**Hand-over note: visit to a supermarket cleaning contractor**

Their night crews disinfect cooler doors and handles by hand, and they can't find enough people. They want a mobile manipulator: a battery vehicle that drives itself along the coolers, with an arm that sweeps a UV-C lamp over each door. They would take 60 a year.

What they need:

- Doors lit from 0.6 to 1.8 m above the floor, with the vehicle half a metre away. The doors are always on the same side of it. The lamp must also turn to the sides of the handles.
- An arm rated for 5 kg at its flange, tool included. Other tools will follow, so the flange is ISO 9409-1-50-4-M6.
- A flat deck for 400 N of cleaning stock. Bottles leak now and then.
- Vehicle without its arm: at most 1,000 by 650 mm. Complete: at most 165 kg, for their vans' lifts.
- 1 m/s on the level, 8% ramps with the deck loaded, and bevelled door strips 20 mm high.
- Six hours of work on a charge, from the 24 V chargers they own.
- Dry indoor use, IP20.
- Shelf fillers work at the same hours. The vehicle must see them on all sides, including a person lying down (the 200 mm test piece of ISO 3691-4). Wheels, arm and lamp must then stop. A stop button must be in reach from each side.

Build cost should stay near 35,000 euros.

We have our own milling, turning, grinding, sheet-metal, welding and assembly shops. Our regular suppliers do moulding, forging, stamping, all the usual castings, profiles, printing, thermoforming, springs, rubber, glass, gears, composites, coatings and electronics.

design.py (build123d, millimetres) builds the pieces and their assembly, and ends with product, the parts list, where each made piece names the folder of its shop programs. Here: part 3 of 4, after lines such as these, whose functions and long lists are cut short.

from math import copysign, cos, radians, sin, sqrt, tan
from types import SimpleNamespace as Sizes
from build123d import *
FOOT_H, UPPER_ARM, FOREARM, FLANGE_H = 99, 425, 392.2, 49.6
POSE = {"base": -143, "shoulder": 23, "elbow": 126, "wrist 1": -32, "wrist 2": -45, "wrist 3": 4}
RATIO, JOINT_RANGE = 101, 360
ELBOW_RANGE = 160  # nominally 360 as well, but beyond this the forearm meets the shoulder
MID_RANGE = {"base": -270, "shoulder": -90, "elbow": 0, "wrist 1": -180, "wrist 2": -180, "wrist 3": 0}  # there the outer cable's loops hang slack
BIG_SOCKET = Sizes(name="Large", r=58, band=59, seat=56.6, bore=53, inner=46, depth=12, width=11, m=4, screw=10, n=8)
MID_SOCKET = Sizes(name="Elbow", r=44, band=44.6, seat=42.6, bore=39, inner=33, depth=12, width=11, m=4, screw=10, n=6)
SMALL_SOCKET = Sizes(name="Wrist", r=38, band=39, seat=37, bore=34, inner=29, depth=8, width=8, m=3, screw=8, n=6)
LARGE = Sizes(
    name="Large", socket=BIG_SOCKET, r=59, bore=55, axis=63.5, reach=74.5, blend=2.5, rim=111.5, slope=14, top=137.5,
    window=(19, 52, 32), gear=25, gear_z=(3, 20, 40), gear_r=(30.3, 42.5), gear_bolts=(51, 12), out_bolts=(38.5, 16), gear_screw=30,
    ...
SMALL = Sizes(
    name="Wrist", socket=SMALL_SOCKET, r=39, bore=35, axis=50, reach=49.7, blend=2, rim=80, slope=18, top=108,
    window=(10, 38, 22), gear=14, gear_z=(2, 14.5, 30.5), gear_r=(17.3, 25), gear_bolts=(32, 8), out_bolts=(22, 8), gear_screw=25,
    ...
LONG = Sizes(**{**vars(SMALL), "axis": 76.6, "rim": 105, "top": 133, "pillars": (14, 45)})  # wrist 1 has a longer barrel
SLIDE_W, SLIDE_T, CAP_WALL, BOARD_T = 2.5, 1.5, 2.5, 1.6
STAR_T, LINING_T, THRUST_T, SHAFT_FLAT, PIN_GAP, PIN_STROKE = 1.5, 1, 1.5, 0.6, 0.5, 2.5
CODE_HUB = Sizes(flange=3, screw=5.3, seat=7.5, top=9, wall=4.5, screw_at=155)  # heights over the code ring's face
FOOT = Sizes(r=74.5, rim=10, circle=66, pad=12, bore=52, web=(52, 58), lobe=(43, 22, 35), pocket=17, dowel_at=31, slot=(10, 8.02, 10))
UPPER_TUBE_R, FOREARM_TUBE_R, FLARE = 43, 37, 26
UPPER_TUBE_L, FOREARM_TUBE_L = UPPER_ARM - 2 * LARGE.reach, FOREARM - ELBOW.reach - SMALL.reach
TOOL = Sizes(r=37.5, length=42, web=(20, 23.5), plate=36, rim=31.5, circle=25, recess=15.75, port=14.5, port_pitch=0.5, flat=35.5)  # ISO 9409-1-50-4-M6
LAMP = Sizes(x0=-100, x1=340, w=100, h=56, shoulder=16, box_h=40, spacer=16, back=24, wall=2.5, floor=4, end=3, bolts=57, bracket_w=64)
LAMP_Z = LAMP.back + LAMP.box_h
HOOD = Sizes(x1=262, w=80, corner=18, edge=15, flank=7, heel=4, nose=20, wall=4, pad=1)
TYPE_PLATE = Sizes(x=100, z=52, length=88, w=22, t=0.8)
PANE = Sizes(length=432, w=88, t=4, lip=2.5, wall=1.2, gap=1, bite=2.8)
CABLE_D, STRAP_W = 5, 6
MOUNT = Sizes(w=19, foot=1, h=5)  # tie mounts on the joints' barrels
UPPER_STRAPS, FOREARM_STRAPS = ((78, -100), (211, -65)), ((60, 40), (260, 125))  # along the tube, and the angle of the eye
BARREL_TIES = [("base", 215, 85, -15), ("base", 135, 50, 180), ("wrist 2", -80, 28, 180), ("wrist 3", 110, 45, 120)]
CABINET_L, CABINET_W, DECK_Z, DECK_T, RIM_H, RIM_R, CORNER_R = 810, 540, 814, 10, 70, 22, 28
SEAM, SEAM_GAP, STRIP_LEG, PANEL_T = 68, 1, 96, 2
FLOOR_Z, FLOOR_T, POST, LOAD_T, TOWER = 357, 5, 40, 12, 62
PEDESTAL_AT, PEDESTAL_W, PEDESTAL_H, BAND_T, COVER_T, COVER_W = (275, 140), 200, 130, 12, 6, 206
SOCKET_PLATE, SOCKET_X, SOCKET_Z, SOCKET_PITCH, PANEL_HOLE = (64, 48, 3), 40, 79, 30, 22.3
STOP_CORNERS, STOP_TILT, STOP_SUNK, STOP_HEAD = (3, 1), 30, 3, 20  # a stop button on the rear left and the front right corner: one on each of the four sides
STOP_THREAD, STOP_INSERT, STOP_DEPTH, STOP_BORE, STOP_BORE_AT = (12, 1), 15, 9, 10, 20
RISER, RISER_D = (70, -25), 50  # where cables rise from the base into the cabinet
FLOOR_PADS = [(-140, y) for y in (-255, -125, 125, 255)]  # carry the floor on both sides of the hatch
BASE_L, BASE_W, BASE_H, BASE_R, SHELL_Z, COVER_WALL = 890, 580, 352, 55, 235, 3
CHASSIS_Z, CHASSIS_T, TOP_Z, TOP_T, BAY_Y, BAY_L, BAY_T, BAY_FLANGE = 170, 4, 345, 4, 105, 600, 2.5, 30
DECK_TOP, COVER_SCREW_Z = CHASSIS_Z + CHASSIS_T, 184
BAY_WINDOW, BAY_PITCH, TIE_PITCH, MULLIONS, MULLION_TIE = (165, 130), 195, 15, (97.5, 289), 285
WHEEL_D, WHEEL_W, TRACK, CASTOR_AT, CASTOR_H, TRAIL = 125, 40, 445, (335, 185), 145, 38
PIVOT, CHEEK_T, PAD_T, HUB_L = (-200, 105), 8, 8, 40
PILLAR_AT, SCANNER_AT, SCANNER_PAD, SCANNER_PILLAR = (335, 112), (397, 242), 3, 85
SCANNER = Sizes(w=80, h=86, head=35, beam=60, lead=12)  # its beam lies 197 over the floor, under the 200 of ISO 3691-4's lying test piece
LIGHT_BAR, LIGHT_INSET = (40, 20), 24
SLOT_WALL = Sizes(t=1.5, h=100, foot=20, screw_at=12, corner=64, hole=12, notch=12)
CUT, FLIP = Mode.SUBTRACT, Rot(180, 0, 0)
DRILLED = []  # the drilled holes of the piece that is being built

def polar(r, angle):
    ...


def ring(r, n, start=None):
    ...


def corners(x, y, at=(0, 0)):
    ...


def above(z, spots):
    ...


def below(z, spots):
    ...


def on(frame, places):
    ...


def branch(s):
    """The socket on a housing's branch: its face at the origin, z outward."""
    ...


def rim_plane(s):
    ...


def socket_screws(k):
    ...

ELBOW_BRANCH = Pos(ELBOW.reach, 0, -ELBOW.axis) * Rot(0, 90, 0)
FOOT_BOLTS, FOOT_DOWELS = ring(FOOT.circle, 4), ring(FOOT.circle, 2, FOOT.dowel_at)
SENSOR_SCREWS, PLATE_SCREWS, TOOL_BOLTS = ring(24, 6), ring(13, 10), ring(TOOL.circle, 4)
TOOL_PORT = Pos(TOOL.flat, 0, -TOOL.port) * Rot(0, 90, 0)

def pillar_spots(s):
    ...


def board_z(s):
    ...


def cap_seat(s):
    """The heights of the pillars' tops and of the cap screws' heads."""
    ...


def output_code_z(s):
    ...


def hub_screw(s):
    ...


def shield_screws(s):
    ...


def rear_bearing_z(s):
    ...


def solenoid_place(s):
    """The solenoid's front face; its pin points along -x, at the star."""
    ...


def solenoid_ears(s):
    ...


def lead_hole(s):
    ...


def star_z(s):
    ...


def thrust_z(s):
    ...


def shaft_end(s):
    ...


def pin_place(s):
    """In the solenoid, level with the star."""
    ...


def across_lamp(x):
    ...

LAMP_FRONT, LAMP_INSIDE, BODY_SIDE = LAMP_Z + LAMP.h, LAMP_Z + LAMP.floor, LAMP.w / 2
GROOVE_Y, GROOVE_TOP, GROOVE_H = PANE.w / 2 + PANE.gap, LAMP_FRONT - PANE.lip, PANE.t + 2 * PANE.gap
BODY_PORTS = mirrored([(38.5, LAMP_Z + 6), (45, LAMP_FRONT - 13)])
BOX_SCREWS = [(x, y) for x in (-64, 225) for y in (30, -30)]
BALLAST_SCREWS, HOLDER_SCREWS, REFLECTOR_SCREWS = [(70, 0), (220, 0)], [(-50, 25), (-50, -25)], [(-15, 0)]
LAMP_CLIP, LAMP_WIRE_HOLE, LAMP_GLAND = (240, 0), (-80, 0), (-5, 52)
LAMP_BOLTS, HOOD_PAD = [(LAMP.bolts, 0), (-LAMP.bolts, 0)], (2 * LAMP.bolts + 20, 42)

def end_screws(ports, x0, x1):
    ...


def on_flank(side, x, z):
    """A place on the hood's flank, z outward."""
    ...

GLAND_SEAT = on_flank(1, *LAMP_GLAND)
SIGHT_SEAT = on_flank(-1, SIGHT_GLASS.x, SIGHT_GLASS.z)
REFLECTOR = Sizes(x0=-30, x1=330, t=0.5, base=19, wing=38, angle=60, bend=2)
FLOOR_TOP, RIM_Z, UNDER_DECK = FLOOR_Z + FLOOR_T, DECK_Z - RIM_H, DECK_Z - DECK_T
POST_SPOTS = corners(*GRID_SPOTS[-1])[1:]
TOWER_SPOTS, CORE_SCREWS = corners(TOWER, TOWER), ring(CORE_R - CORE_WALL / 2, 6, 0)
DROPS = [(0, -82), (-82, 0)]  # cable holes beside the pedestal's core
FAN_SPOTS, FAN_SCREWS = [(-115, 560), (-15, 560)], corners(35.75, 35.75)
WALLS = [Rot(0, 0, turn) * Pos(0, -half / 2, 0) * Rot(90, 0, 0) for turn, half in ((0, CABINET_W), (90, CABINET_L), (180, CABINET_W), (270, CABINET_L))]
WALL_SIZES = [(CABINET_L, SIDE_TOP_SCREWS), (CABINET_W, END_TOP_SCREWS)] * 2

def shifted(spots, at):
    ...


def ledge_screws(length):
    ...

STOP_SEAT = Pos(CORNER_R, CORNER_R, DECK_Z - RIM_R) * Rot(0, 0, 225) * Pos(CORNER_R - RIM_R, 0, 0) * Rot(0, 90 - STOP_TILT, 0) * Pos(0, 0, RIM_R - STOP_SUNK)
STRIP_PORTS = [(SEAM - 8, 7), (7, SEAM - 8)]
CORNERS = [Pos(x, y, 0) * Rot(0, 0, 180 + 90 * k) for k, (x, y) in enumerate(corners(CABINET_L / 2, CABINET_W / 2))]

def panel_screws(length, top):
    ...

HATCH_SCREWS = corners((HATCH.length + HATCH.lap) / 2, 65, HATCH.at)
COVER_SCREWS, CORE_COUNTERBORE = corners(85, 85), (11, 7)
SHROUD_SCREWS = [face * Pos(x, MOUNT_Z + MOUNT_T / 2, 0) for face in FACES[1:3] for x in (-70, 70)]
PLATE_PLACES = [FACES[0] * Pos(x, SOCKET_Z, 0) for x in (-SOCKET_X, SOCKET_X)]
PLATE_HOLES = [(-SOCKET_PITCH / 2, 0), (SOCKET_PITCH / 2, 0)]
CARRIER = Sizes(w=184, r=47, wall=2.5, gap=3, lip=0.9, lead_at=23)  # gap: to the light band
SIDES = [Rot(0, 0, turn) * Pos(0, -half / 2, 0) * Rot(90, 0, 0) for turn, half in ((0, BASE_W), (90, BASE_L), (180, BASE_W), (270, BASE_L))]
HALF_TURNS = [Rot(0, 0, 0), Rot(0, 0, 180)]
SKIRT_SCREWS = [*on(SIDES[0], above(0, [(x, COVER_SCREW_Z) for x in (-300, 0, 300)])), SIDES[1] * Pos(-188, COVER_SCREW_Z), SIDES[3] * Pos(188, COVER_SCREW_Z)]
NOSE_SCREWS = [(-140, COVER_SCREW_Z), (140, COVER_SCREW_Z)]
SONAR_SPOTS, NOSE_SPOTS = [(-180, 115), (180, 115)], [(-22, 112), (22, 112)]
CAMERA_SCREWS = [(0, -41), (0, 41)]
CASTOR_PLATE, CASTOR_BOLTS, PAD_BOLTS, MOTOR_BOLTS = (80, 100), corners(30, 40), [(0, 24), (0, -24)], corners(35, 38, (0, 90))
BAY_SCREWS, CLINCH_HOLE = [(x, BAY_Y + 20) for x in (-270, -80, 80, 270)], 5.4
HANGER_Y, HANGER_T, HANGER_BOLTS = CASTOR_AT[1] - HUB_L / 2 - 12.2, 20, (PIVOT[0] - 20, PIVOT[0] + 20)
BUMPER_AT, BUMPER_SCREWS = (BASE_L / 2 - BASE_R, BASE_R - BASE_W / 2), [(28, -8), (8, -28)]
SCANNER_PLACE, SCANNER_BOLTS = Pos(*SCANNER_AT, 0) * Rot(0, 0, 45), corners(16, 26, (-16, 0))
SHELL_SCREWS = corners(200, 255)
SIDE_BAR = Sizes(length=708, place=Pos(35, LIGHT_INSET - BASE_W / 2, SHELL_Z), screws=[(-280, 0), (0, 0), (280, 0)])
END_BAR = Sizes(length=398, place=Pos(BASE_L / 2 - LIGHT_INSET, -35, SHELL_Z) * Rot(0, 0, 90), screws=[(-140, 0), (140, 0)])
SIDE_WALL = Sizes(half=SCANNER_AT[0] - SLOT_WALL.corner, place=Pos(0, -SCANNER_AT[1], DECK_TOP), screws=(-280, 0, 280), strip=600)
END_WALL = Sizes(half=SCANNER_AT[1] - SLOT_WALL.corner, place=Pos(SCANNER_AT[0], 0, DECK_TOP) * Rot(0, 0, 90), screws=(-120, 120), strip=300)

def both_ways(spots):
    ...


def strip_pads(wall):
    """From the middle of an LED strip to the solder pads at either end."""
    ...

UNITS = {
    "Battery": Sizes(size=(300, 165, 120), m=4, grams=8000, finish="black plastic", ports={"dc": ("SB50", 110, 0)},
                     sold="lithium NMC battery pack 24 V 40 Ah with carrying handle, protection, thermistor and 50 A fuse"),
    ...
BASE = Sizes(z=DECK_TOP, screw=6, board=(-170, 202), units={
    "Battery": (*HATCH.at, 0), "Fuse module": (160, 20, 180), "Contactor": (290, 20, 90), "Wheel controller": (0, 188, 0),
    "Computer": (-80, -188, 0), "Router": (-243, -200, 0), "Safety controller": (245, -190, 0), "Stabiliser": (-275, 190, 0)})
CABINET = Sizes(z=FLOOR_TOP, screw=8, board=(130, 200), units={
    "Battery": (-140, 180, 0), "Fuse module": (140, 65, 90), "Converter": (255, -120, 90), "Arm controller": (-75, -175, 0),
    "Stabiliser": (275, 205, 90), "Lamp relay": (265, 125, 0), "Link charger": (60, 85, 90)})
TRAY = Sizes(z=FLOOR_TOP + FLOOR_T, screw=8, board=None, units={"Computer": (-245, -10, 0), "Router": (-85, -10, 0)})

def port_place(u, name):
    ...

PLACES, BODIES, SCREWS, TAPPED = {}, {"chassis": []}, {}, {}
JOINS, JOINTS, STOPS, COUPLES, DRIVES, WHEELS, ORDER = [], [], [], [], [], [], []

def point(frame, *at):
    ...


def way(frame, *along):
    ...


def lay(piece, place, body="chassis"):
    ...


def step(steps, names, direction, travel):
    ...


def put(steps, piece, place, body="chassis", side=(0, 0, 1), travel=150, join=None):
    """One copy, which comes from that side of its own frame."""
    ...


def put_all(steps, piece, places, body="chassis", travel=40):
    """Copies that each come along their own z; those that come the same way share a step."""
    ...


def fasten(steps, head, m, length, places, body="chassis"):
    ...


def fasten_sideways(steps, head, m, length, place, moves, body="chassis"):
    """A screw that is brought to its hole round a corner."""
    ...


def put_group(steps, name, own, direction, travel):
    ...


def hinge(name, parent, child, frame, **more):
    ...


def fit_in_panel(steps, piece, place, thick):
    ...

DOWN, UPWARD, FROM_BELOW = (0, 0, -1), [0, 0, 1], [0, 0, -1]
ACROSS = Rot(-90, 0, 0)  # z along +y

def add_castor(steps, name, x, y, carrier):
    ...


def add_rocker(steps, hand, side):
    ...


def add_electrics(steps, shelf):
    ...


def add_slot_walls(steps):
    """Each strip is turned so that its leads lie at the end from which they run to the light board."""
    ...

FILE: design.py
def add_base(steps):
    put(steps, "Chassis plate", Pos(0, 0, CHASSIS_Z))
    for turn in HALF_TURNS:
        own = []
        wall = put(own, "Bay wall", turn * Pos(0, BAY_Y, DECK_TOP))
        for place in on(turn, above(DECK_TOP + BAY_T, BAY_SCREWS) + below(TOP_Z - BAY_T, BAY_SCREWS)):
            put(own, "Clinch nut", place, travel=10, join=(wall, "press"))
        put_group(steps, wall.lower(), own, UPWARD, 150)
    fasten(steps, "Cap", 4, 10, below(CHASSIS_Z, both_ways(BAY_SCREWS)))
    put_all(steps, "Base post", above(DECK_TOP, corners(*PILLAR_AT)))
    fasten(steps, "Cap", 10, 25, below(CHASSIS_Z, corners(*PILLAR_AT)))
    hangers = [Pos(PIVOT[0], side * HANGER_Y, PIVOT[1]) * Rot(90, 0, 0) for side in (1, -1)]
    for place in hangers:
        put(steps, "Shaft hanger", place, side=(0, -1, 0))
    fasten(steps, "Cap", 8, 20, above(DECK_TOP, [(x, side * HANGER_Y) for x in HANGER_BOLTS for side in (1, -1)]))
    put(steps, "Cross shaft", Pos(PIVOT[0], 0, PIVOT[1]) * ACROSS, travel=450)
    fasten(steps, "Set", 6, 12, [place * Pos(0, -22, 0) * Rot(90, 0, 0) for place in hangers])
    for hand, side in (("left", -1), ("right", 1)):
        at = (CASTOR_AT[0], side * CASTOR_AT[1])
        put(steps, "Castor pad", Pos(*at, CASTOR_H), side=DOWN)
        fasten(steps, "Cap", 8, 20, above(DECK_TOP, shifted(PAD_BOLTS, at)))
        add_castor(steps, f"rear {hand} castor", *at, "chassis")
        add_rocker(steps, hand, side)
    add_electrics(steps, BASE)
    add_slot_walls(steps)
    for turn, name in zip(HALF_TURNS, ("left cover", "right cover")):
        own = []
        put(own, "Side cover", turn)
        for spot in SONAR_SPOTS:
            fit_in_panel(own, "Sonar", turn * SIDES[0] * Pos(*spot), COVER_WALL)
        put_group(steps, name, own, way(turn * SIDES[0]), 200)
        fasten(steps, "Button", 4, 8, on(turn, SKIRT_SCREWS))
        put(steps, "Corner bumper", turn * Pos(*BUMPER_AT, 0))
    fasten(steps, "Cap", 4, 8, above(DECK_TOP + 4, both_ways(shifted(BUMPER_SCREWS, BUMPER_AT))))
    for piece, side in (("Nose cover", SIDES[3]), ("Tail cover", SIDES[1])):
        own = []
        put(own, piece, side)
        if piece == "Nose cover":
            for spot in NOSE_SPOTS:
                put(own, "Depth camera", side * Pos(*spot, -7), side=DOWN)
                fasten(own, "Button", 3, 8, on(side, above(-4, shifted(CAMERA_SCREWS, spot))))
        else:
            for fitting, spot in zip(("Main switch", "Charging socket"), NOSE_SPOTS):
                fit_in_panel(own, fitting, side * Pos(*spot, -4), COVER_WALL)
        put_group(steps, piece.lower(), own, way(side), 100)
        fasten(steps, "Button", 4, 8, on(side, above(0, NOSE_SCREWS)))
    own = []
    put(own, "Top plate", Pos(0, 0, TOP_Z))
    for k, turn in enumerate(HALF_TURNS, 1):
        pad, hung = turn * SCANNER_PLACE * Pos(0, 0, TOP_Z - SCANNER_PAD), []
        put(own, "Scanner pad", pad, side=DOWN)
        put(hung, "Scanner", pad * Pos(0, 0, -SCANNER_PILLAR))
        put_all(hung, f"Pillar M4x{SCANNER_PILLAR}", on(pad, above(-SCANNER_PILLAR, SCANNER_BOLTS)))
        put_group(own, f"scanner {k}", hung, FROM_BELOW, 100)
        fasten(own, "Sunk", 4, 12, on(turn * SCANNER_PLACE, above(TOP_Z + TOP_T, SCANNER_BOLTS)))
        for name, bar in (("Side", SIDE_BAR), ("End", END_BAR)):
            place = turn * bar.place
            put_all(own, "Pillar M4x110", on(place, below(TOP_Z - SHELL_Z, bar.screws)))
            put(own, name + " light bar", place, side=DOWN)
            fasten(own, "Button", 4, 25, on(place, below(-LIGHT_BAR[1], bar.screws)))
    put_group(steps, "top plate", own, UPWARD, 250)
    fasten(steps, "Sunk", 4, 10, above(TOP_Z + TOP_T, both_ways(BAY_SCREWS)))
    shell = put(steps, "Top shell", Location())
    fasten(steps, "Button", 4, 8, above(BASE_H, SHELL_SCREWS))
    for place in above(BASE_H, FLOOR_PADS):
        put(steps, "Floor pad", place, join=(shell, "glue"))


PEDESTAL = Pos(*PEDESTAL_AT, DECK_Z)


def add_cabinet(steps):
    own, towers = [], shifted(TOWER_SPOTS, PEDESTAL_AT)
    floor = put(own, "Cabinet floor", Pos(0, 0, FLOOR_Z))
    put(own, "Riser bush", Pos(*RISER, FLOOR_TOP), join=(floor, "glue"))
    put_all(own, "Deck post", above(FLOOR_TOP, POST_SPOTS))
    put_all(own, "Tower post", above(FLOOR_TOP, towers))
    fasten(own, "Button", 8, 20, below(FLOOR_Z, POST_SPOTS + towers))
    put_all(own, "Corner strip", CORNERS)
    fasten(own, "Button", 5, 16, [place for corner in CORNERS for place in on(corner, below(FLOOR_Z, STRIP_PORTS))])
    put_group(steps, "cabinet frame", own, UPWARD, 100)
    fasten(steps, "Cap", 10, 25, above(FLOOR_TOP, corners(*PILLAR_AT)))
    put(steps, "Battery hatch", Pos(0, 0, FLOOR_TOP), travel=500)
    fasten(steps, "Cap", 4, 10, above(TRAY.z, HATCH_SCREWS))
    add_electrics(steps, TRAY)
    add_electrics(steps, CABINET)
    put(steps, "Load plate", Pos(*PEDESTAL_AT, UNDER_DECK - LOAD_T))
    fasten(steps, "Sunk", 8, 25, above(UNDER_DECK, towers))
    own = []
    put(own, "Deck", Pos(0, 0, UNDER_DECK))
    for k in (0, 2):
        put(own, "Side rail", WALLS[k])
    for k, ends in ((1, (0, 3)), (3, (1, 2))):
        rail = []
        put(rail, "End rail", WALLS[k])
        for i in ends:
            step(rail, [lay("Stop corner" if i in STOP_CORNERS else "Ball corner", CORNERS[i])], [0, copysign(1, CORNERS[i].position.Y), 0], 40)
        put_group(own, f"rim end {k}", rail, way(WALLS[k]), 60)
    fasten(own, "Button", 4, 8, [place for wall, (length, _) in zip(WALLS, WALL_SIZES) for place in on(wall, ledge_screws(length))])
    put_group(steps, "deck", own, UPWARD, 150)
    fasten(steps, "Sunk", 8, 25, above(DECK_Z, POST_SPOTS))
    for k, i in enumerate(STOP_CORNERS, 1):
        put(steps, "Stop insert", CORNERS[i] * STOP_SEAT, travel=30, join=(f"Stop corner-{k}", "glue"))
        put(steps, "Stop button", CORNERS[i] * STOP_SEAT, travel=40)


def add_pedestal(steps):
    put(steps, "Pedestal core", PEDESTAL)
    for x, y in CORE_SCREWS:
        fasten_sideways(steps, "Cap", 6, 35, PEDESTAL * Pos(x, y, -DECK_T - LOAD_T) * FLIP, [[-x, -y, -100], [0, 200, 0]])
    plate = put(steps, "Arm plate", PEDESTAL)
    fasten(steps, "Cap", 6, 20, on(PEDESTAL, above(PEDESTAL_H - CORE_COUNTERBORE[1], CORE_SCREWS)))
    for k, piece in enumerate(("Socket shroud", "Plain shroud")):
        own = []
        put(own, piece, PEDESTAL)
        for place, fittings in zip(on(PEDESTAL, PLATE_PLACES), [("Network socket", "USB socket"), ("Start button", "Lamp socket")] * (k == 0)):
            put(own, "Socket plate", place)
            for fitting, spot in zip(fittings, PLATE_HOLES):
                fit_in_panel(own, fitting, place * Pos(*spot, SOCKET_PLATE[2]), PANEL_T + SOCKET_PLATE[2])
        put_group(steps, piece.lower(), own, way(HALF_TURNS[k] * Rot(0, 0, -45), 1, 0, 0), 250)
        fasten(steps, "Button", 4, 8, on(PEDESTAL, SHROUD_SCREWS[2 * k:2 * k + 2]))
    top = PEDESTAL * Pos(0, 0, PEDESTAL_H)
    put(steps, "Light band", top)
    own = []
    hoop = put(own, "LED carrier", top)
    put(own, "LED ring", top * Pos(0, 0, BAND_T / 2), join=(hoop, "glue"))
    put_group(steps, "ring light", own, UPWARD, 50)
    put(steps, "Pedestal cover", top * Pos(0, 0, BAND_T))
    fasten(steps, "Sunk", 4, 25, on(top, above(BAND_T + COVER_T, COVER_SCREWS)))
    for place in on(top, above(-8, FOOT_DOWELS)):
        put(steps, "Foot dowel", place, join=(plate, "press"))
    own = []
    put(own, "Foot", top)
    put(own, "Foot gland", top * Pos(0, 0, FOOT.web[0]) * FLIP)
    put_group(steps, "foot", own, UPWARD, 100)
    fasten(steps, "Cap", 8, 25, on(top, above(FOOT.pad, FOOT_BOLTS)))


def chain():
    """Each joint: its sizes, the frames of its housing and of its output, and the bodies of both."""
    turn = lambda name, more=0: Rot(0, 0, POSE[name] + more)
    by_socket = lambda frame, s: frame * branch(s).inverse()
    out1 = PEDESTAL * Pos(0, 0, PEDESTAL_H + FOOT_H)
    case1 = out1 * turn("base")
    out2 = case1 * branch(LARGE)
    case2 = out2 * turn("shoulder", 180)
    case3 = by_socket(case2 * branch(LARGE) * Pos(0, 0, UPPER_TUBE_L) * FLIP, LARGE)
    out3 = case3 * turn("elbow", 180)
    case4 = by_socket(out3 * ELBOW_BRANCH * Pos(0, 0, FOREARM_TUBE_L) * Rot(0, 180, 0), LONG)
    out4 = case4 * turn("wrist 1")
    case5 = by_socket(out4, SMALL)
    out5 = case5 * turn("wrist 2")
    case6 = by_socket(out5, SMALL)
    rows = [(LARGE, case1, out1, "shoulder", "chassis"), (LARGE, case2, out2, "upper arm", "shoulder"), (LARGE, case3, out3, "upper arm", "forearm"),
            (LONG, case4, out4, "forearm", "wrist 1"), (SMALL, case5, out5, "wrist 1", "wrist 2"), (SMALL, case6, case6 * turn("wrist 3"), "wrist 2", "tool")]
    return [Sizes(name=name, s=s, case=case, out=out, body=body, driven=driven) for name, (s, case, out, body, driven) in zip(POSE, rows)]


ARM = chain()
UPPER_TUBE, FOREARM_TUBE = ARM[1].case * branch(LARGE), ARM[2].out * ELBOW_BRANCH
FLANGE = ARM[5].out * Pos(0, 0, -FLANGE_H) * Rot(0, 180, 0)
STRAPS = [("Upper arm", UPPER_TUBE * Pos(0, 0, z) * Rot(0, 0, turn), UPPER_TUBE_R) for z, turn in UPPER_STRAPS]
STRAPS += [("Forearm", FOREARM_TUBE * Pos(0, 0, z) * Rot(0, 0, turn), FOREARM_TUBE_R) for z, turn in FOREARM_STRAPS]
BARREL_HOLDS = []


def build_motor(j):
    """Motor and brake, built aside as one cartridge."""
    s, body, spinner, steps = j.s, j.body, j.name + " rotor", []
    at = lambda z: j.case * Pos(0, 0, z)
    named = lambda piece: f"{s.name} {piece}"
    can = put(steps, named("motor housing"), j.case, body)
    put(steps, named("shaft seal"), at(s.nose[1]), body, DOWN, join=(can, "press"))
    j.stator = put(steps, named("stator"), j.case, body, join=(can, "glue"))
    own = []
    j.shaft = put(own, named("motor shaft"), j.case, spinner)
    j.rotor = put(own, named("rotor"), at(s.stator[2] + 2), spinner, join=(j.shaft, "glue"))
    for z, side in ((s.front, -1), (rear_bearing_z(s), 1)):
        rings = [lay(named("inner race"), at(z), spinner), lay(named("outer race"), at(z), body)]
        step(own, rings, way(j.case, 0, 0, side), 60)
        JOINS.extend([[rings[0], j.shaft, "press"]] + [[rings[1], can, "glue"]] * (side < 0))
    put_group(steps, spinner, own, way(j.case), 120)
    shield = put(steps, named("end shield"), j.case, body, join=(rings[1], "glue"))
    fasten(steps, "Cap", s.m, 10 if s is LARGE else 8, on(j.case, above(s.shield[1], shield_screws(s))), body)
    put(steps, "Lead bush", j.case * Pos(*lead_hole(s), s.shield[1]), body, join=(shield, "glue"))
    spring = put(steps, named("disc springs"), at(star_z(s) - s.spring_h), spinner)
    coil = j.case * solenoid_place(s)
    star = put(steps, named("brake star"), coil * Pos(-s.star[0] - 2 * PIN_GAP, 0, star_z(s) - s.shield[1]), j.name + " star")
    lining = put(steps, named("friction washer"), at(star_z(s) + STAR_T), spinner)
    put(steps, named("thrust washer"), at(thrust_z(s)), spinner, join=(lining, "glue"))
    put(steps, named("circlip"), at(thrust_z(s) + THRUST_T), spinner, travel=20, join=(j.shaft, "snap"))
    pin, brake, (m, thick, length) = coil * pin_place(s), j.name + " brake", s.ear
    j.brake = [lay(named("brake solenoid"), coil, body), lay(named("brake pin"), pin, brake)]
    step(steps, j.brake, way(j.case), 40)
    fasten(steps, "Cap", m, length, on(coil, above(thick, solenoid_ears(s))), body)
    put_all(steps, f"Pillar M{s.m}x{s.pillars[0]}", on(j.case, above(s.shield[1], pillar_spots(s))), body)
    hinge(spinner, body, spinner, at(s.stator[2]) * FLIP)
    hinge(j.name + " clutch", spinner, j.name + " star", at(star_z(s)), holds_by=[spring, star])  # the star slips when the pin stops a running motor
    JOINTS.append({"name": brake, "type": "slide", "on": body, "moves": brake, "at": point(pin), "axis": way(pin, *DOWN), "range": [0, PIN_STROKE]})
    STOPS.extend({"joint": brake, "at": end, "between": j.brake[::-1]} for end in (0, PIN_STROKE))
    DRIVES.append({"joint": brake, "by": j.brake, "rated": 2, "peak": 5, "speed": 100})
    return steps


def build_joint(j):
    """The motor goes into the housing from behind, the gear from the front; one ring of screws clamps both to the web.
    While the wave generator is pressed on, the shaft's bare rear end stands on an anvil; encoders and board follow."""
    s, k, steps, carries_itself = j.s, j.s.socket, [], j.name in ("base", "shoulder")
    named = lambda piece: f"{s.name} {piece}"
    limit = ELBOW_RANGE if j.name == "elbow" else JOINT_RANGE
    middle = MID_RANGE[j.name] - POSE[j.name]
    hinge(j.name, *((j.driven, j.body) if carries_itself else (j.body, j.driven)), j.case * Pos(0, 0, s.gear_z[1]), range=[middle - limit, middle + limit])
    j.housing = put(steps, "Long wrist housing" if s is LONG else named("housing"), j.case, j.body)
    put(steps, named("slide ring"), j.case, j.body, DOWN, join=(j.housing, "press"))
    put_group(steps, j.name + " motor", build_motor(j), way(j.case), 160)
    gear = [lay(named("wave generator"), j.case, j.name + " rotor"), lay(named("flexspline"), j.case, j.body), lay(named("circular spline"), j.out, j.driven)]
    step(steps, gear, way(j.case, *DOWN), 60)
    JOINS.append([gear[0], j.shaft, "press"])
    fasten(steps, "Cap", k.m, s.gear_screw, on(j.case, below(s.gear_z[1], ring(*s.gear_bolts))), j.body)
    put(steps, named("motor code ring"), j.case * Pos(0, 0, shaft_end(s)), j.name + " rotor", join=(j.shaft, "glue"))
    j.board = put(steps, named("drive board"), j.case * Pos(0, 0, board_z(s)), j.body)
    put_all(steps, f"Pillar M{s.m}x{s.pillars[1]}", on(j.case, above(board_z(s) + BOARD_T, pillar_spots(s))), j.body)
    j.pillars = steps[-1]["put"]
    saddle = j.case * Pos(*s.saddle[:2], board_z(s) + BOARD_T) * Rot(0, 0, 0 if s is LARGE else 90)
    j.saddle = put(steps, named("wire saddle"), saddle, j.body, travel=60, join=(j.board, "snap"))
    own = []
    flange = put(own, named("output flange"), j.out, j.driven)
    j.tube = put(own, named("cable tube"), j.out, j.driven, join=(flange, "press"))
    put_group(steps, j.name + " output", own, way(j.case, *DOWN), 140)
    fasten(steps, "Cap", k.m, 2 * k.m + 4, on(j.out, below(-s.gear_z[0], ring(*s.out_bolts, 0))), j.driven)
    own, code = [], j.case * Pos(0, 0, output_code_z(s)) * Rot(0, 0, CODE_HUB.screw_at)
    hub = put(own, named("encoder hub"), code, j.driven)
    put(own, named("output code ring"), code, j.driven, DOWN, join=(hub, "glue"))
    put_group(steps, j.name + " encoder", own, way(j.case), 80)
    fasten(steps, "Set", 3, 4, [code * hub_screw(s) * Pos(0, 0, 4 - CODE_HUB.wall)], j.driven)
    COUPLES.append({"follows": j.name + " rotor", "drive": j.name, "ratio": RATIO if carries_itself else -RATIO, "between": [gear[0], gear[2 - carries_itself]], "unit": True})
    DRIVES.append({"joint": j.name, "by": [j.stator, j.rotor], "rated": s.rated, "peak": s.peak, "speed": 180, "brake": True})
    return steps


def close_socket(steps, k, frame, body, moves=()):
    for place in on(frame, socket_screws(k)):
        fasten_sideways(steps, "Sunk", k.m, k.screw, place, moves, body)
    steps.append({"put": [lay(k.name + " band", frame, body)], "in_place": "wound"})  # an endless band, stretched and rolled into its seat

def add_arm(steps):
    for j in ARM[:2]:
        put_group(steps, j.name + " joint", build_joint(j), way(j.out), 60)
        close_socket(steps, BIG_SOCKET, j.out, j.driven)
    own = []
    tube = put(own, "Upper arm tube", UPPER_TUBE, "upper arm")
    for seat in (UPPER_TUBE, UPPER_TUBE * Pos(0, 0, UPPER_TUBE_L) * FLIP):  # a jig keeps their screw holes in line until the glue has set
        put(own, "Upper arm collar", seat, "upper arm", DOWN, 40, (tube, "glue"))
    put_group(steps, "upper arm link", own, way(UPPER_TUBE), 150)
    close_socket(steps, BIG_SOCKET, UPPER_TUBE, "upper arm")
    for j in ARM[2:]:
        put_group(steps, j.name + " joint", build_joint(j), way(j.case, -1, 0, 0), 40)
        close_socket(steps, j.s.socket, j.case * branch(j.s), j.body)
        if j.name == "elbow":
            put(steps, "Elbow piece", j.out, "forearm", DOWN)
            close_socket(steps, BIG_SOCKET, j.out, "forearm")
            put(steps, "Forearm tube", FOREARM_TUBE, "forearm")
            close_socket(steps, MID_SOCKET, FOREARM_TUBE, "forearm")
    out, own, sensor = ARM[5].out, [], []
    put(own, "Sensor housing", out, "tool")
    put(own, "Tool socket", out * TOOL_PORT, "tool")
    put(sensor, "Force sensor", out, "tool")
    put(sensor, "Tool flange", out, "tool", DOWN)
    fasten(sensor, "Cap", 3, 16, on(out, above(-TOOL.web[1] - 2.5, PLATE_SCREWS)), "tool")
    put_group(own, "force sensor", sensor, way(out, *DOWN), 50)
    fasten(own, "Cap", 3, 10, on(out, above(-TOOL.web[0], SENSOR_SCREWS)), "tool")
    put_group(steps, "tool flange", own, way(out, *DOWN), 40)
    close_socket(steps, SMALL_SOCKET, out, "tool", [way(out, 0, 0, -150)])
    for j in ARM:
        s = j.s
        seal = lay(s.name + " gasket", j.case * rim_plane(s).location, j.body)
        step(steps, [seal], way(j.case), 70)
        JOINS.append([seal, j.housing, "glue"])
        j.cap = put(steps, s.name + " cap", j.case * Pos(0, 0, LONG.top - SMALL.top if s is LONG else 0), j.body, travel=70)
        fasten(steps, "Button", s.m, 8, on(j.case, above(cap_seat(s)[1], pillar_spots(s))), j.body)


def add_lamp(steps):
    own, inside = [], FLANGE * Pos(0, 0, LAMP_INSIDE)
    end = lambda x: FLANGE * across_lamp(x).location
    put(own, "Lamp body", FLANGE, "tool")
    put(own, "Ballast", FLANGE * Pos(sum(x for x, _ in BALLAST_SCREWS) / 2, 0, LAMP_Z) * FLIP, "tool")
    fasten(own, "Button", 3, 5, on(FLANGE, below(LAMP_Z - 2, BALLAST_SCREWS)), "tool")
    put(own, "Lamp holder", inside * Pos(HOLDER_SCREWS[0][0], 0, 0), "tool")
    fasten(own, "Button", 3, 6, on(inside, above(3, HOLDER_SCREWS)), "tool")
    hood = []
    box = put(hood, "Ballast box", FLANGE, "tool")
    put(hood, "Lamp gland", FLANGE * GLAND_SEAT, "tool")
    put(hood, "Gland nut", FLANGE * GLAND_SEAT * Pos(0, 0, -HOOD.wall) * FLIP, "tool", travel=20)
    put(hood, "Sight glass", FLANGE * SIGHT_SEAT, "tool", travel=20, join=(box, "glue"))
    for side in (-1, 1):
        put(hood, "Type plate", FLANGE * on_flank(side, TYPE_PLATE.x, TYPE_PLATE.z), "tool", travel=20, join=(box, "glue"))
    put_group(own, "hood", hood, way(FLANGE, *DOWN), 60)
    fasten(own, "Cap", 4, 12, on(inside, above(0, BOX_SCREWS)), "tool")
    put(own, "Reflector", inside, "tool")
    clip = put(own, "Lamp clip", inside * Pos(*LAMP_CLIP, REFLECTOR.t), "tool")
    fasten(own, "Button", 3, 6, on(inside, above(REFLECTOR.t, REFLECTOR_SCREWS) + above(REFLECTOR.t + 0.5, [LAMP_CLIP])), "tool")
    own.append({"put": [lay("UV tube", inside * Pos(HOLDER_SCREWS[0][0] + 18, 0, 20), "tool")], "path": [way(inside, 10, 0, 0), way(inside, 0, 0, 80)]})
    JOINS.append(["UV tube-1", clip, "clamp"])
    window, pane = [], FLANGE * Pos((LAMP.x0 + LAMP.x1) / 2, 0, GROOVE_TOP - GROOVE_H / 2)
    put(window, "Quartz window", pane * Pos(0, 0, -PANE.t / 2), "tool")
    for k, (edge, across) in enumerate([("side", PANE.w), ("end", PANE.length)] * 2):
        put(window, f"Window {edge} seal", pane * Rot(0, 0, 90 * k) * Pos(0, -across / 2, 0), "tool", (0, -1, 0), 10)
    put_group(own, "window", window, way(FLANGE, 1, 0, 0), 460)
    for x, side in ((LAMP.x0, -1), (LAMP.x1 - LAMP.end, 1)):
        put(own, "Lamp end", end(x), "tool", (0, 0, side))
    fasten(own, "Button", 3, 10, on(FLANGE, end_screws(BODY_PORTS, LAMP.x0, LAMP.x1)), "tool")
    put(steps, "Tool dowel", FLANGE * Pos(TOOL.circle, 0, -6), "tool", join=("Tool flange-1", "press"))
    put(steps, "Lamp adapter", FLANGE, "tool")
    put(steps, "Lamp bracket", FLANGE * Pos(0, 0, LAMP.spacer), "tool")
    fasten(steps, "Sunk", 6, 35, on(FLANGE, above(LAMP.back, TOOL_BOLTS)), "tool")
    put_group(steps, "lamp", own, way(FLANGE), 50)
    fasten(steps, "Button", 6, 16, on(FLANGE, below(LAMP.spacer, LAMP_BOLTS)), "tool")
    for link, place, _ in STRAPS:
        strap = lay(link + " strap", place, link.lower())
        steps.append({"put": [strap], "in_place": "wound"})
        JOINS.append([strap, link + " tube-1", "clamp"])
    for name, angle, height, slant in BARREL_TIES:
        j = ARM[list(POSE).index(name)]
        place = j.case * Rot(0, 0, angle) * Plane(origin=(j.s.r, 0, height), x_dir=UPWARD, z_dir=(1, 0, 0)).location
        mount = put(steps, j.s.name + " barrel mount", place, j.body, travel=10, join=(j.housing, "glue"))
        BARREL_HOLDS.append((mount, point(place, 0, 0, MOUNT.h + CABLE_D / 2), way(place, *polar(1, -slant), 0)))


def add_panels(steps):
    for wall, sizes, piece in zip(WALLS, WALL_SIZES, ("Side panel", "Fan panel", "Side panel", "Front panel")):
        if piece == "Fan panel":
            own = []
            put(own, piece, wall)
            for spot in FAN_SPOTS:
                put(own, "Fan", wall * Pos(*spot, -PANEL_T), side=DOWN)
                fasten(own, "Button", 4, 8, on(wall, above(0, shifted(FAN_SCREWS, spot))))
            put_group(steps, "fan panel", own, way(wall), 100)
        else:
            put(steps, piece, wall)
        fasten(steps, "Button", 4, 8, on(wall, above(0, panel_screws(*sizes))))


for stage in (add_base, add_cabinet, add_pedestal, add_arm, add_lamp, add_panels):
    stage(ORDER)


def copies(piece, shape):
    """The piece at each of its places. Its tapped holes are kept for the list of pieces."""
    TAPPED[piece] = [{"male": False, "d": h.tap, "pitch": h.pitch, "from": point(h.place), "to": point(h.place, 0, 0, -h.depth)} for h in DRILLED if h.tap]
    DRILLED.clear()
    return [place * shape for place in PLACES[piece]]


# ==== Wiring but for the lamp's cable
# Two battery rails, 21 to 29.4 V, 40 Ah each: each battery feeds its own fuse module (50 A), and the charging socket feeds the base's (12 A).
#   The packs are never in parallel: the link charger passes 6 A at most, from the base to the cabinet only, on charge and at work.
#   It rests once the base's pack is down to 25.5 V, and so leaves it two fifths of its charge for the wheels.
#   The main switch in the tail works the main relays of both modules. What hangs on these rails takes 18 to 32 V.
#   Base: contactor and the wheel controller's bridges (40 A fuse). Each gearmotor has a power cable (10 A, 30 A for seconds), a signal cable for its
#   brake, Hall sensors, encoder and thermistor, and a cable for its safety encoder. Computer (cameras on USB), router, safety controller
#   (scanners, sonars, safety encoders), the wheel controller's logic and the stabiliser have 3 A each.
#   Cabinet: converter (32 A from a flat pack, 40 A fuse); computer, router and stabiliser, 3 A each.
# 24 V, 2.5 A, from each stabiliser to its light board. Base: four LED strips. Cabinet: LED ring, two fans and, through the lamp relay, the lamp.
# 48 V, 12.5 A: from the converter through the arm controller, which switches it, along the bus on two wires a pole. The elbow's board passes it on
#   to the wrists and the force sensor through a 6 A fuse. Each drive board drives its motor and its brake from it, and makes 12 V for the
#   gate drivers, 5 V for its two encoders and 3.3 V for its controller. The converter takes nothing back: what the joints return
#   as they brake goes into the arm controller's chopper, from 54 V on.
# The bus is three twisted pairs: two of 48 V and return, and RS-485, which ends in 120 ohm in the arm controller and in the force sensor.
# Safety, all on two channels: the stop buttons go to the arm controller, the scanners to the safety controller. The safety link brings the buttons down,
#   the scanners' protective stop up, and the signal that the arm is folded, without which the base only creeps, down.
#   At either stop the lamp relay opens, and the drives brake under power. Then the wheels get safe torque off and lose their contactor;
#   after a stop button the arm loses its 48 V too, and its pins drop. Contactor and lamp relay are read back before each start.
#   The safety controller picks the scanners' fields by speed and direction. It feeds and reads each wheel's sine-cosine safety encoder itself, and
#   stops if that differs from the motor's encoder, which the wheel controller repeats. Both stay live when the contactor is open.
HARNESSES = []
FREE_LENGTHS = {
    "base battery": [375], "contactor": [180], "wheel supply": [145, 230], "charging": [260, 230], "main switch": [260, 200],
    "base safety controller": [165, 115], "base stabiliser": [265, 350], "base router": [225, 300], "base computer": [185, 150],
    "base light board": [110], "coil": [125, 185], "base lights": [175, 280, 270], "wheel data": [170, 270, 120], "wheel safety": [165, 225, 235],
    "base network": [255], "safety network": [160, 122, 122, 180], "left wheel": [325, 175], "left wheel signals": [285, 160], "camera 1": [245, 315],
    "right wheel": [255, 175], "right wheel signals": [245, 160], "camera 2": [205, 320], "sonar 1": [135, 122, 100, 90, 250],
    "sonar 2": [100, 100, 175, 270], "sonar 3": [100, 100, 275, 310], "sonar 4": [135, 122, 100, 200, 270], "scanner 1": [200, 220, 175],
    "scanner 2": [310, 205, 195], "front light": [260], "left light": [195, 270, 275], "right light": [175], "rear light": [140, 200, 205, 190],
    "power link": [330], "relay link": [295], "safety link": [160, 390], "network link": [360, 315], "cabinet battery": [370], "converter": [205],
    "arm supply": [120, 70], "cabinet router": [320], "cabinet computer": [160, 225], "cabinet stabiliser": [280], "cabinet light board": [230],
    "lamp feed": [130], "lamp safety": [445, 125], "cabinet network": [130], "arm network": [245], "cabinet lights": [275, 205],
    "network socket": [260, 410], "usb socket": [265, 325, 260], "start": [245, 330], "lamp socket": [265, 270], "stop 1": [155, 122, 305],
    "stop 2": [150, 142, 142, 142, 260, 320], "ring light": [375, 315], "fan 1": [200, 250], "fan 2": [115, 250], "base motor": [55],
    "base brake": [28], "shoulder motor": [55], "shoulder brake": [28], "elbow motor": [55], "elbow brake": [28], "wrist 1 motor": [47],
    "wrist 1 brake": [29], "wrist 2 motor": [47], "wrist 2 brake": [29], "wrist 3 motor": [47], "wrist 3 brake": [29],
    "base bus": [410, 320, 21, 245, 28], "shoulder bus": [46, 240, 28], "elbow bus": [46, 450, 46], "wrist 1 bus": [22, 610, 39],
    "wrist 2 bus": [13, 185, 32], "wrist 3 bus": [13, 185, 32], "sensor bus": [145, 13], "tool socket": [29],
    "lamp cable": [130, 640, 145, 570, 140, 458, 215, 370, 420, 470, 120], "tube": [90, 120], "base wheel controller": [180, 200], "left wheel speed": [258, 300],
    "right wheel speed": [282, 330], "cabinet charging": [135],
}
COLOURS = {"+24V": "red", "+48V": "red", "FUSED>+48V": "red", "LAMP": "red", "GND": "black", "RED": "orange", "GREEN": "green", "BLUE": "blue"}
OTHER_COLOURS = ["white", "yellow", "brown", "grey", "violet", "orange", "blue", "green", "pink", "white-blue", "white-green", "white-brown"]
SUPPLY, STRIP, STOP = ["+24V", "GND"], ["+24V", "RED", "GREEN", "BLUE"], ["TEST_1", "STOP_1", "TEST_2", "STOP_2"]
BUS = ["+48V", "+48V", "GND", "GND", "A", "B"]
SWITCHED = ["IN_RED", "IN_GREEN", "IN_BLUE", "IN_COIL", "GND"]


def place_of(copy):
    piece, number = copy.rsplit("-", 1)
    return PLACES[piece][int(number) - 1]


def end(copy, by, place, **more):
    """A plug or lead that leaves along the z of a place on that copy."""
    frame = place_of(copy) * place
    return {"on": copy, "by": by, "at": point(frame), "out": way(frame), "row": way(frame, 1, 0, 0), **more}


def port(shelf, unit, name, **more):
    if unit == "Light board":
        return {"board": shelf.copies[unit], "ref": name, "keyed": "labels", **more}
    return end(shelf.copies[unit], UNITS[unit].ports[name][0], port_place(UNITS[unit], name) * Pos(0, 0, 3), keyed="labels", **more)


def cabinet_port(unit, name, **more):
    return port(TRAY if unit in TRAY.units else CABINET, unit, name, **more)


def colour(net, pin):
    return COLOURS.get(net, OTHER_COLOURS[pin % len(OTHER_COLOURS)])


def wires(nets, size, amps, start="a", data=None):
    """data: the size of the pair A and B."""
    return {"wires": [[net, f"{start}.{pin}", f"b.{pin}", f"{data if net in ('A', 'B') else size} {colour(net, pin)}", 0.1 if net in ("A", "B") else amps]
                      for pin, net in enumerate(nets, 1)]}


def cable(kind, d, amps, nets=(), to="b", pins=None):
    """pins: those of its first end, where they don't count up from 1."""
    cores = [[net, str(pins[pin - 1] if pins else pin), str(pin), colour(net, pin), 0.1 if net in ("A", "B") else amps] for pin, net in enumerate(nets, 1)]
    return {"cables": [{"kind": kind, "d": d, "from": "a", "to": to, **({"cores": cores} if cores else {"amps": amps})}]}


def tie(copy, at, along):
    return {"tie": copy, "at": list(at), "along": list(along)}


def connect(name, after, conductors, first, *via, cover=None):
    """One run from end to end, led by points, through holds and past the end of a jacket."""
    *via, last = via
    lengths, ends, holds = iter(FREE_LENGTHS.get(name, ())), {"a": first, "b": last}, {}
    run = ["a", next(lengths, 0)]
    for stop in via:
        if isinstance(stop, dict):
            key, among = ("strip", ends) if stop.get("by") == "strip" else (f"hold {len(holds) + 1}", holds)
            among[key] = stop
            run += [key, next(lengths, 0)]
        else:
            run.append(list(stop))
    HARNESSES.append({"name": name, "after": after, "ends": ends, "holds": holds, "runs": [{"via": run + ["b"], **({"cover": cover} if cover else {})}], **conductors})


NETWORK, USB, FEED = cable("Cat6", 5, 0.1), cable("USB cable", 4, 0.5), cable("2x0.75 cable", 5, 2, SUPPLY)
LIGHT_LINE = cable("5x0.25 cable", 5, 0.1, SWITCHED)
SAFETY_LINK = cable("12x0.14 cable", 5.8, 0.1, [*STOP, "TEST_3", "GUARD_1", "TEST_4", "GUARD_2", "TEST_5", "FOLDED_1", "TEST_6", "FOLDED_2"])
LAMP_NETS, LAMP_PINS = ["LAMP", "GND"], (1, 3)  # M12, A-coded: plus on 1 and 0 V on 3, on both sides of the socket
ALONG_X, ALONG_Y = (1, 0, 0), (0, 1, 0)


def mounted(host, at, normal, along, d, piece="Tie mount", join="glue", on_bench=False):
    """A tie on a mount of its own, which goes on as soon as the host is in, or while its group is on the bench."""
    brings = lambda entry: host in entry.get("put", ()) or any(map(brings, entry.get("steps", ())))
    place = Plane(origin=tuple(at), x_dir=tuple(along), z_dir=tuple(normal)).location
    mount = lay(piece, place)
    JOINS.append([mount, host, join])
    k, entry = next((k, entry) for k, entry in enumerate(ORDER) if brings(entry))
    fitting = {"put": [mount], "from": list(normal), "travel": 8}
    if on_bench:
        entry["steps"].append(fitting)
    else:
        ORDER.insert(k + 1 + ("group" in entry), fitting)
    return tie(mount, point(place, 0, 0, 4 + d / 2), along)


def wire_base():
    at = lambda unit, name, **more: port(BASE, unit, name, **more)
    wall = lambda side: f"Bay wall-{1 + (side < 0)}"
    middle, done, closed, (inner, outer) = (DECK_TOP + TOP_Z) / 2, "@tail cover", "@top plate", MULLIONS
    lintel = lambda side, slot, d=5, edge=1: mounted(wall(side), (slot * TIE_PITCH, side * (BAY_Y + BAY_T / 2), middle + edge * BAY_WINDOW[1] / 2),
                                                     (0, 0, -edge), ALONG_Y, d, "Edge clip", "clamp")
    mullion = lambda side, x, d: tie(wall(side), (x, side * (BAY_Y + BAY_T + d / 2), MULLION_TIE), ALONG_X)
    post = lambda k, angle, z: tie(f"Base post-{k}", point(place_of(f"Base post-{k}"), *polar(17, angle), z - DECK_TOP), UPWARD)
    heavy, link = wires(SUPPLY, "AWG10 silicone", 20), wires(SUPPLY, "AWG14 silicone", 8.5)
    connect("base battery", done, wires(SUPPLY, "AWG10 silicone", 30), at("Battery", "dc"), (-55, 0, 350), (0, 0, 312), (130, 20, 290), at("Fuse module", "battery"), cover="ties")
    connect("contactor", done, heavy, at("Fuse module", "heavy"), (215, 15, 268), at("Contactor", "in"))
    connect("wheel supply", done, heavy, at("Contactor", "out"), lintel(1, 14, 10.6), at("Wheel controller", "dc"), cover="ties")
    connect("charging", done, wires(SUPPLY, "AWG14 silicone", 12), end("Charging socket-1", "lead", Pos(0, 0, -24) * FLIP), (383, 30, 172),
            tie(wall(1), (outer, BAY_Y - 3.7, MULLION_TIE), ALONG_X), at("Fuse module", "charge"), cover="ties")
    switched = cable("2x0.5 cable", 5, 0.3, ["+24V", "ON"])
    connect("main switch", done, switched, end("Main switch-1", "lead", Pos(0, 0, -24) * FLIP), (383, -30, 172),
            tie(wall(-1), (outer, 2.5 - BAY_Y, MULLION_TIE), ALONG_X), at("Fuse module", "switch"))
    for unit, inlet, fuse, holds in (("Safety controller", "dc", 1, [lintel(-1, 13)]), ("Stabiliser", "in", 4, [lintel(1, -1)]),
                                     ("Wheel controller", "logic", 2, [lintel(1, 10)]), ("Computer", "dc", 5, [lintel(-1, 4)]), ("Router", "dc", 6, [lintel(-1, -1)])):
        connect(f"base {unit.lower()}", done, FEED, at("Fuse module", f"out {fuse}"), *holds, at(unit, inlet))
    connect("base light board", done, FEED, at("Stabiliser", "out"), at("Light board", "J1"))
    connect("coil", done, cable("4x0.25 cable", 4.5, 0.3, ["COIL", "GND", "TEST", "MIRROR"]), at("Safety controller", "coil"), lintel(-1, 17, 4.5), at("Contactor", "coil"))
    connect("base lights", done, LIGHT_LINE, at("Safety controller", "lights"), lintel(-1, 10), lintel(1, 0), at("Light board", "J2"))
    connect("wheel data", done, USB, at("Wheel controller", "usb"), lintel(1, 9, 4), lintel(-1, 0, 4), at("Computer", "usb 4"))
    connect("wheel safety", done, cable("8x0.14 screened cable", 5.4, 0.1, ["STO_1", "STO_2", "STO_BACK", "GND", "LEFT_A", "LEFT_B", "RIGHT_A", "RIGHT_B"]),
            at("Safety controller", "wheels"), lintel(-1, 15, 5.4), lintel(1, 12, 5.4), at("Wheel controller", "safety"))
    connect("base network", done, NETWORK, at("Computer", "lan"), at("Router", "lan 4"))
    on_wall = [mounted("Side slot wall-1", (x, SLOT_WALL.t - SCANNER_AT[1], 262), ALONG_Y, ALONG_X, 5) for x in (110, -10, -130)]
    connect("safety network", done, NETWORK, at("Safety controller", "lan"), *on_wall, at("Router", "lan 1"))
    power = cable("3x2.5 screened robot cable", 9, 10, "UVW")
    signals = cable("12x0.14 screened robot cable", 6.3, 0.5, ["BRAKE", "+24V", "+5V", "GND", "HALL_1", "HALL_2", "HALL_3", "ENC_A+", "ENC_A-", "ENC_B+", "ENC_B-", "HOT"])
    speed = cable("6x0.14 screened robot cable", 5, 0.1, ["+5V", "GND", "SIN+", "SIN-", "COS+", "COS-"])
    for k, (hand, side) in enumerate((("left", -1), ("right", 1)), 1):
        lead = lambda z, r=35: end(f"Gearmotor-{k}", "lead", Pos(0, 98, z) * Rot(0, 0, 90 + 30 * side) * Pos(r, 0, 0) * Rot(0, 90, 0))
        connect(hand + " wheel", done, power, lead(-123, 40), (42, 55 * side - 7, 185), (55, 40 * side - 15, 260), lintel(1, 2 * k, 9), at("Wheel controller", hand))
        connect(hand + " wheel signals", done, signals, lead(-139), (40, 40 * side - 5, 185), (25, 25 * side, 260), lintel(1, 2 * k - 1, 6.3), at("Wheel controller", hand + " signals"))
        connect(hand + " wheel speed", done, speed, lead(-156), (36, 22 * side + 2, 185), (25, 15 * side, 260), lintel(-1, k), at("Safety controller", hand))
        connect(f"camera {k}", done, USB, end(f"Depth camera-{k}", "USB-C", Pos(0, 0, -25) * FLIP), (-372, -25 * side, 172),
                post(3, 135 + 45 * k, 245 - 10 * k), at("Computer", f"usb {k}"))
    for k, slot in enumerate((1, 4, 3, 2), 1):
        x, y, _ = point(place_of(f"Sonar-{k}"))
        mounts = [(125, 222, ALONG_Y), (125, 122, ALONG_Y)] if x > 0 else [(-80, 222, ALONG_Y), (-80, 100, ALONG_Y), (-5, 62, ALONG_X)]
        connect(f"sonar {k}", done, cable("3x0.14 cable", 3.2, 0.1, [*SUPPLY, "ECHO"]), end(f"Sonar-{k}", "lead", Pos(0, 0, -22) * FLIP),
                *[mounted("Chassis plate-1", (u, copysign(v, y), CHASSIS_Z), DOWN, along, 3.2) for u, v, along in mounts],
                (10 + 11 * slot, -60 * (y < 0), 172), lintel(-1, slot, 4, -1), (150, -175 - 5 * k, 262), at("Safety controller", f"sonar {k}"))
    scanner = cable("6x0.25 screened cable", 6, 0.3, [*SUPPLY, "OSSD_1", "OSSD_2", "A", "B"])
    for k, holds in enumerate(([lintel(1, 16, 6), lintel(-1, 16, 6)], [mullion(-1, x, 6) for x in (-inner, inner)]), 1):
        connect(f"scanner {k}", closed, scanner, end(f"Scanner-{k}", "lead", Pos(-SCANNER.w / 2 - 2, 0, -SCANNER.lead) * Rot(0, -90, 0)), *holds, at("Safety controller", f"scan {k}"))
    strips = [("front", "End LED strip-2", END_WALL, []), ("left", "Side LED strip-1", SIDE_WALL, [post(3, 180, 305), (-375, 0, 325), post(2, 180, 305)]),
              ("right", "Side LED strip-2", SIDE_WALL, []), ("rear", "End LED strip-1", END_WALL, [(335, 135, 260), *[mullion(1, x, 3) for x in (outer, inner, -inner)]])]
    for k, (name, strip, carrier, via) in enumerate(strips, 3):
        connect(name + " light", closed, wires(STRIP, "AWG22 silicone", 0.4), end(strip, "lead", Pos(strip_pads(carrier), 0, 0) * FLIP), *via, at("Light board", f"J{k}"), cover="twisted")
    for name, conductors, (unit, outlet), (upper, inlet), shift, holds in (
            ("power link", link, ("Fuse module", "link"), ("Link charger", "in"), (10, 6), []),
            ("relay link", switched, ("Fuse module", "follower"), ("Fuse module", "switch"), (-2, 15), []),
            ("safety link", SAFETY_LINK, ("Safety controller", "link"), ("Arm controller", "link"), (0, -12), [lintel(-1, 9, 5.8)]),
            ("network link", NETWORK, ("Router", "lan 3"), ("Router", "lan 3"), (-10, -2), [lintel(-1, 3)])):
        (x, y), after = shifted([shift], RISER)[0], CABINET.copies["Light board"]
        connect(name, after, conductors, at(unit, outlet, after=done), *[{**hold, "after": done} for hold in holds],
                (x, y, BASE_H - 10), (x, y, FLOOR_TOP + 25), cabinet_port(upper, inlet), cover="ties" if conductors is link else None)


def tower(k, face, aside, d, z=660):
    """A tie round a post of the tower, on the face that looks toward that angle."""
    return tie(f"Tower post-{k}", point(PLACES["Tower post"][k - 1] * Rot(0, 0, face), (POST + d) / 2, aside, z - FLOOR_TOP), UPWARD)


def wire_cabinet():
    at, done = cabinet_port, CABINET.copies["Light board"]
    flank = CABINET.units["Battery"][1] - UNITS["Battery"].size[1] / 2
    on_battery = lambda x, z, d: mounted("Battery-2", (x, flank, z), (0, -1, 0), ALONG_X, d)
    connect("cabinet battery", done, wires(SUPPLY, "AWG10 silicone", 36), at("Battery", "dc"), (90, 90, 540), at("Fuse module", "battery"), cover="ties")
    connect("cabinet charging", done, wires(SUPPLY, "AWG14 silicone", 6), at("Link charger", "out"), at("Fuse module", "charge"))
    connect("converter", done, wires(SUPPLY, "AWG10 silicone", 32), at("Fuse module", "heavy"), (185, 20, 475), at("Converter", "in"))
    connect("arm supply", done, wires(["+48V", "GND"], "AWG14 silicone", 12), at("Converter", "out"),
            mounted("Arm controller-1", (150.5, -205, 500), ALONG_X, UPWARD, 7.3), at("Arm controller", "dc"))
    for unit, inlet, fuse, holds in (("Router", "dc", 1, []), ("Computer", "dc", 2, [on_battery(-5, 445, 5)]), ("Stabiliser", "in", 6, [(213, 135, 470)])):
        connect(f"cabinet {unit.lower()}", done, FEED, at("Fuse module", f"out {fuse}"), *holds, at(unit, inlet))
    connect("cabinet light board", done, FEED, at("Stabiliser", "out"), (213, 168, 440), at("Light board", "J1"))
    connect("lamp feed", done, cable("2x0.75 cable", 5, 1.2, LAMP_NETS), at("Light board", "J7"), at("Lamp relay", "in"))
    connect("lamp safety", done, cable("5x0.25 cable", 5, 0.1, ["SAFE_1", "SAFE_2", "GND", "TEST", "FEEDBACK"]), at("Arm controller", "lamp"),
            (190, 10, 610), tower(3, 0, 10, 5, 510), at("Lamp relay", "control"))
    connect("cabinet network", done, NETWORK, at("Computer", "lan"), at("Router", "lan 1"))
    connect("arm network", done, NETWORK, at("Arm controller", "lan"), at("Router", "lan 2"))
    connect("cabinet lights", done, LIGHT_LINE, at("Arm controller", "lights"), mounted("Battery-2", (-5, flank + 22, FLOOR_TOP + UNITS["Battery"].size[2]), UPWARD, ALONG_Y, 5), at("Light board", "J2"))
    under, inward = Pos(0, -9.5, -15) * Rot(90, 0, 0), Pos(-CARRIER.w / 2, CARRIER.lead_at, 0) * Rot(0, 90, 90)
    for name, fitting, place, conductors, drop, shift, holds, unit, inlet in (
            ("network socket", "Network socket-1", under, NETWORK, 0, (-8, -4), [tower(3, -90, 10, 5)], "Router", "lan 4"),
            ("usb socket", "USB socket-1", under, USB, 0, (-7, 5), [tower(3, -90, -10, 4), on_battery(-5, 465, 4)], "Computer", "usb 4"),
            ("start", "Start button-1", under, cable("4x0.25 cable", 4.5, 0.1, [*SUPPLY, "START", "READY"]), 0, (0, -2), [tower(3, 0, -10, 4.5)], "Arm controller", "start"),
            ("lamp socket", "Lamp socket-1", under, cable("2x0.75 cable", 5, 1.2, LAMP_NETS, pins=LAMP_PINS), 0, (4, 8), [tower(4, 180, -10, 5)], "Lamp relay", "out"),
            ("ring light", "LED ring-1", inward, cable("4x0.25 cable", 4, 0.4, STRIP), 1, (0, 5), [tower(2, 180, 10, 4)], "Light board", "J3")):
        x, y = shifted([shift], DROPS[drop])[0]
        connect(name, "@ring light" if place is inward else "@plain shroud", conductors, end(fitting, "lead", place),
                point(PEDESTAL, x, y, 5), point(PEDESTAL, x, y, -30), *holds, at(unit, inlet))
    for k, (i, spots, holds) in enumerate(zip(STOP_CORNERS, ((310, 190), (-310, -170, -30, 110)), ([], [tower(3, 180, 10, 3.3)])), 1):
        y = copysign(CABINET_W / 2 - CORNER_R + 10, CORNERS[i].position.Y)
        connect(f"stop {k}", f"Stop button-{k}", wires(STOP, "AWG24 silicone", 0.1), end(f"Stop button-{k}", "lead", Pos(0, 0, -STOP_DEPTH) * FLIP * Rot(0, 0, 90)),
                *[point(CORNERS[i], STOP_BORE_AT, STOP_BORE_AT, RIM_Z + rise) for rise in (35, -10)],
                *[mounted(f"Side rail-{k}", (x, y, RIM_Z), DOWN, ALONG_X, 3.3, on_bench=True) for x in spots], *holds,
                at("Arm controller", f"stop {k}", fitted_in_place=True), cover="twisted")
    for k in (1, 2):
        connect(f"fan {k}", "@fan panel", wires(SUPPLY, "AWG22", 0.1), end(f"Fan-{k}", "lead", Pos(32, -32, -25) * FLIP),
                mounted("Tower post-4", point(place_of("Tower post-4"), -POST / 2, 0, 180 - 25 * k), (-1, 0, 0), ALONG_Y, 3.2), (213, 150, 450),
                at("Light board", f"J{7 + k}"), cover="twisted")
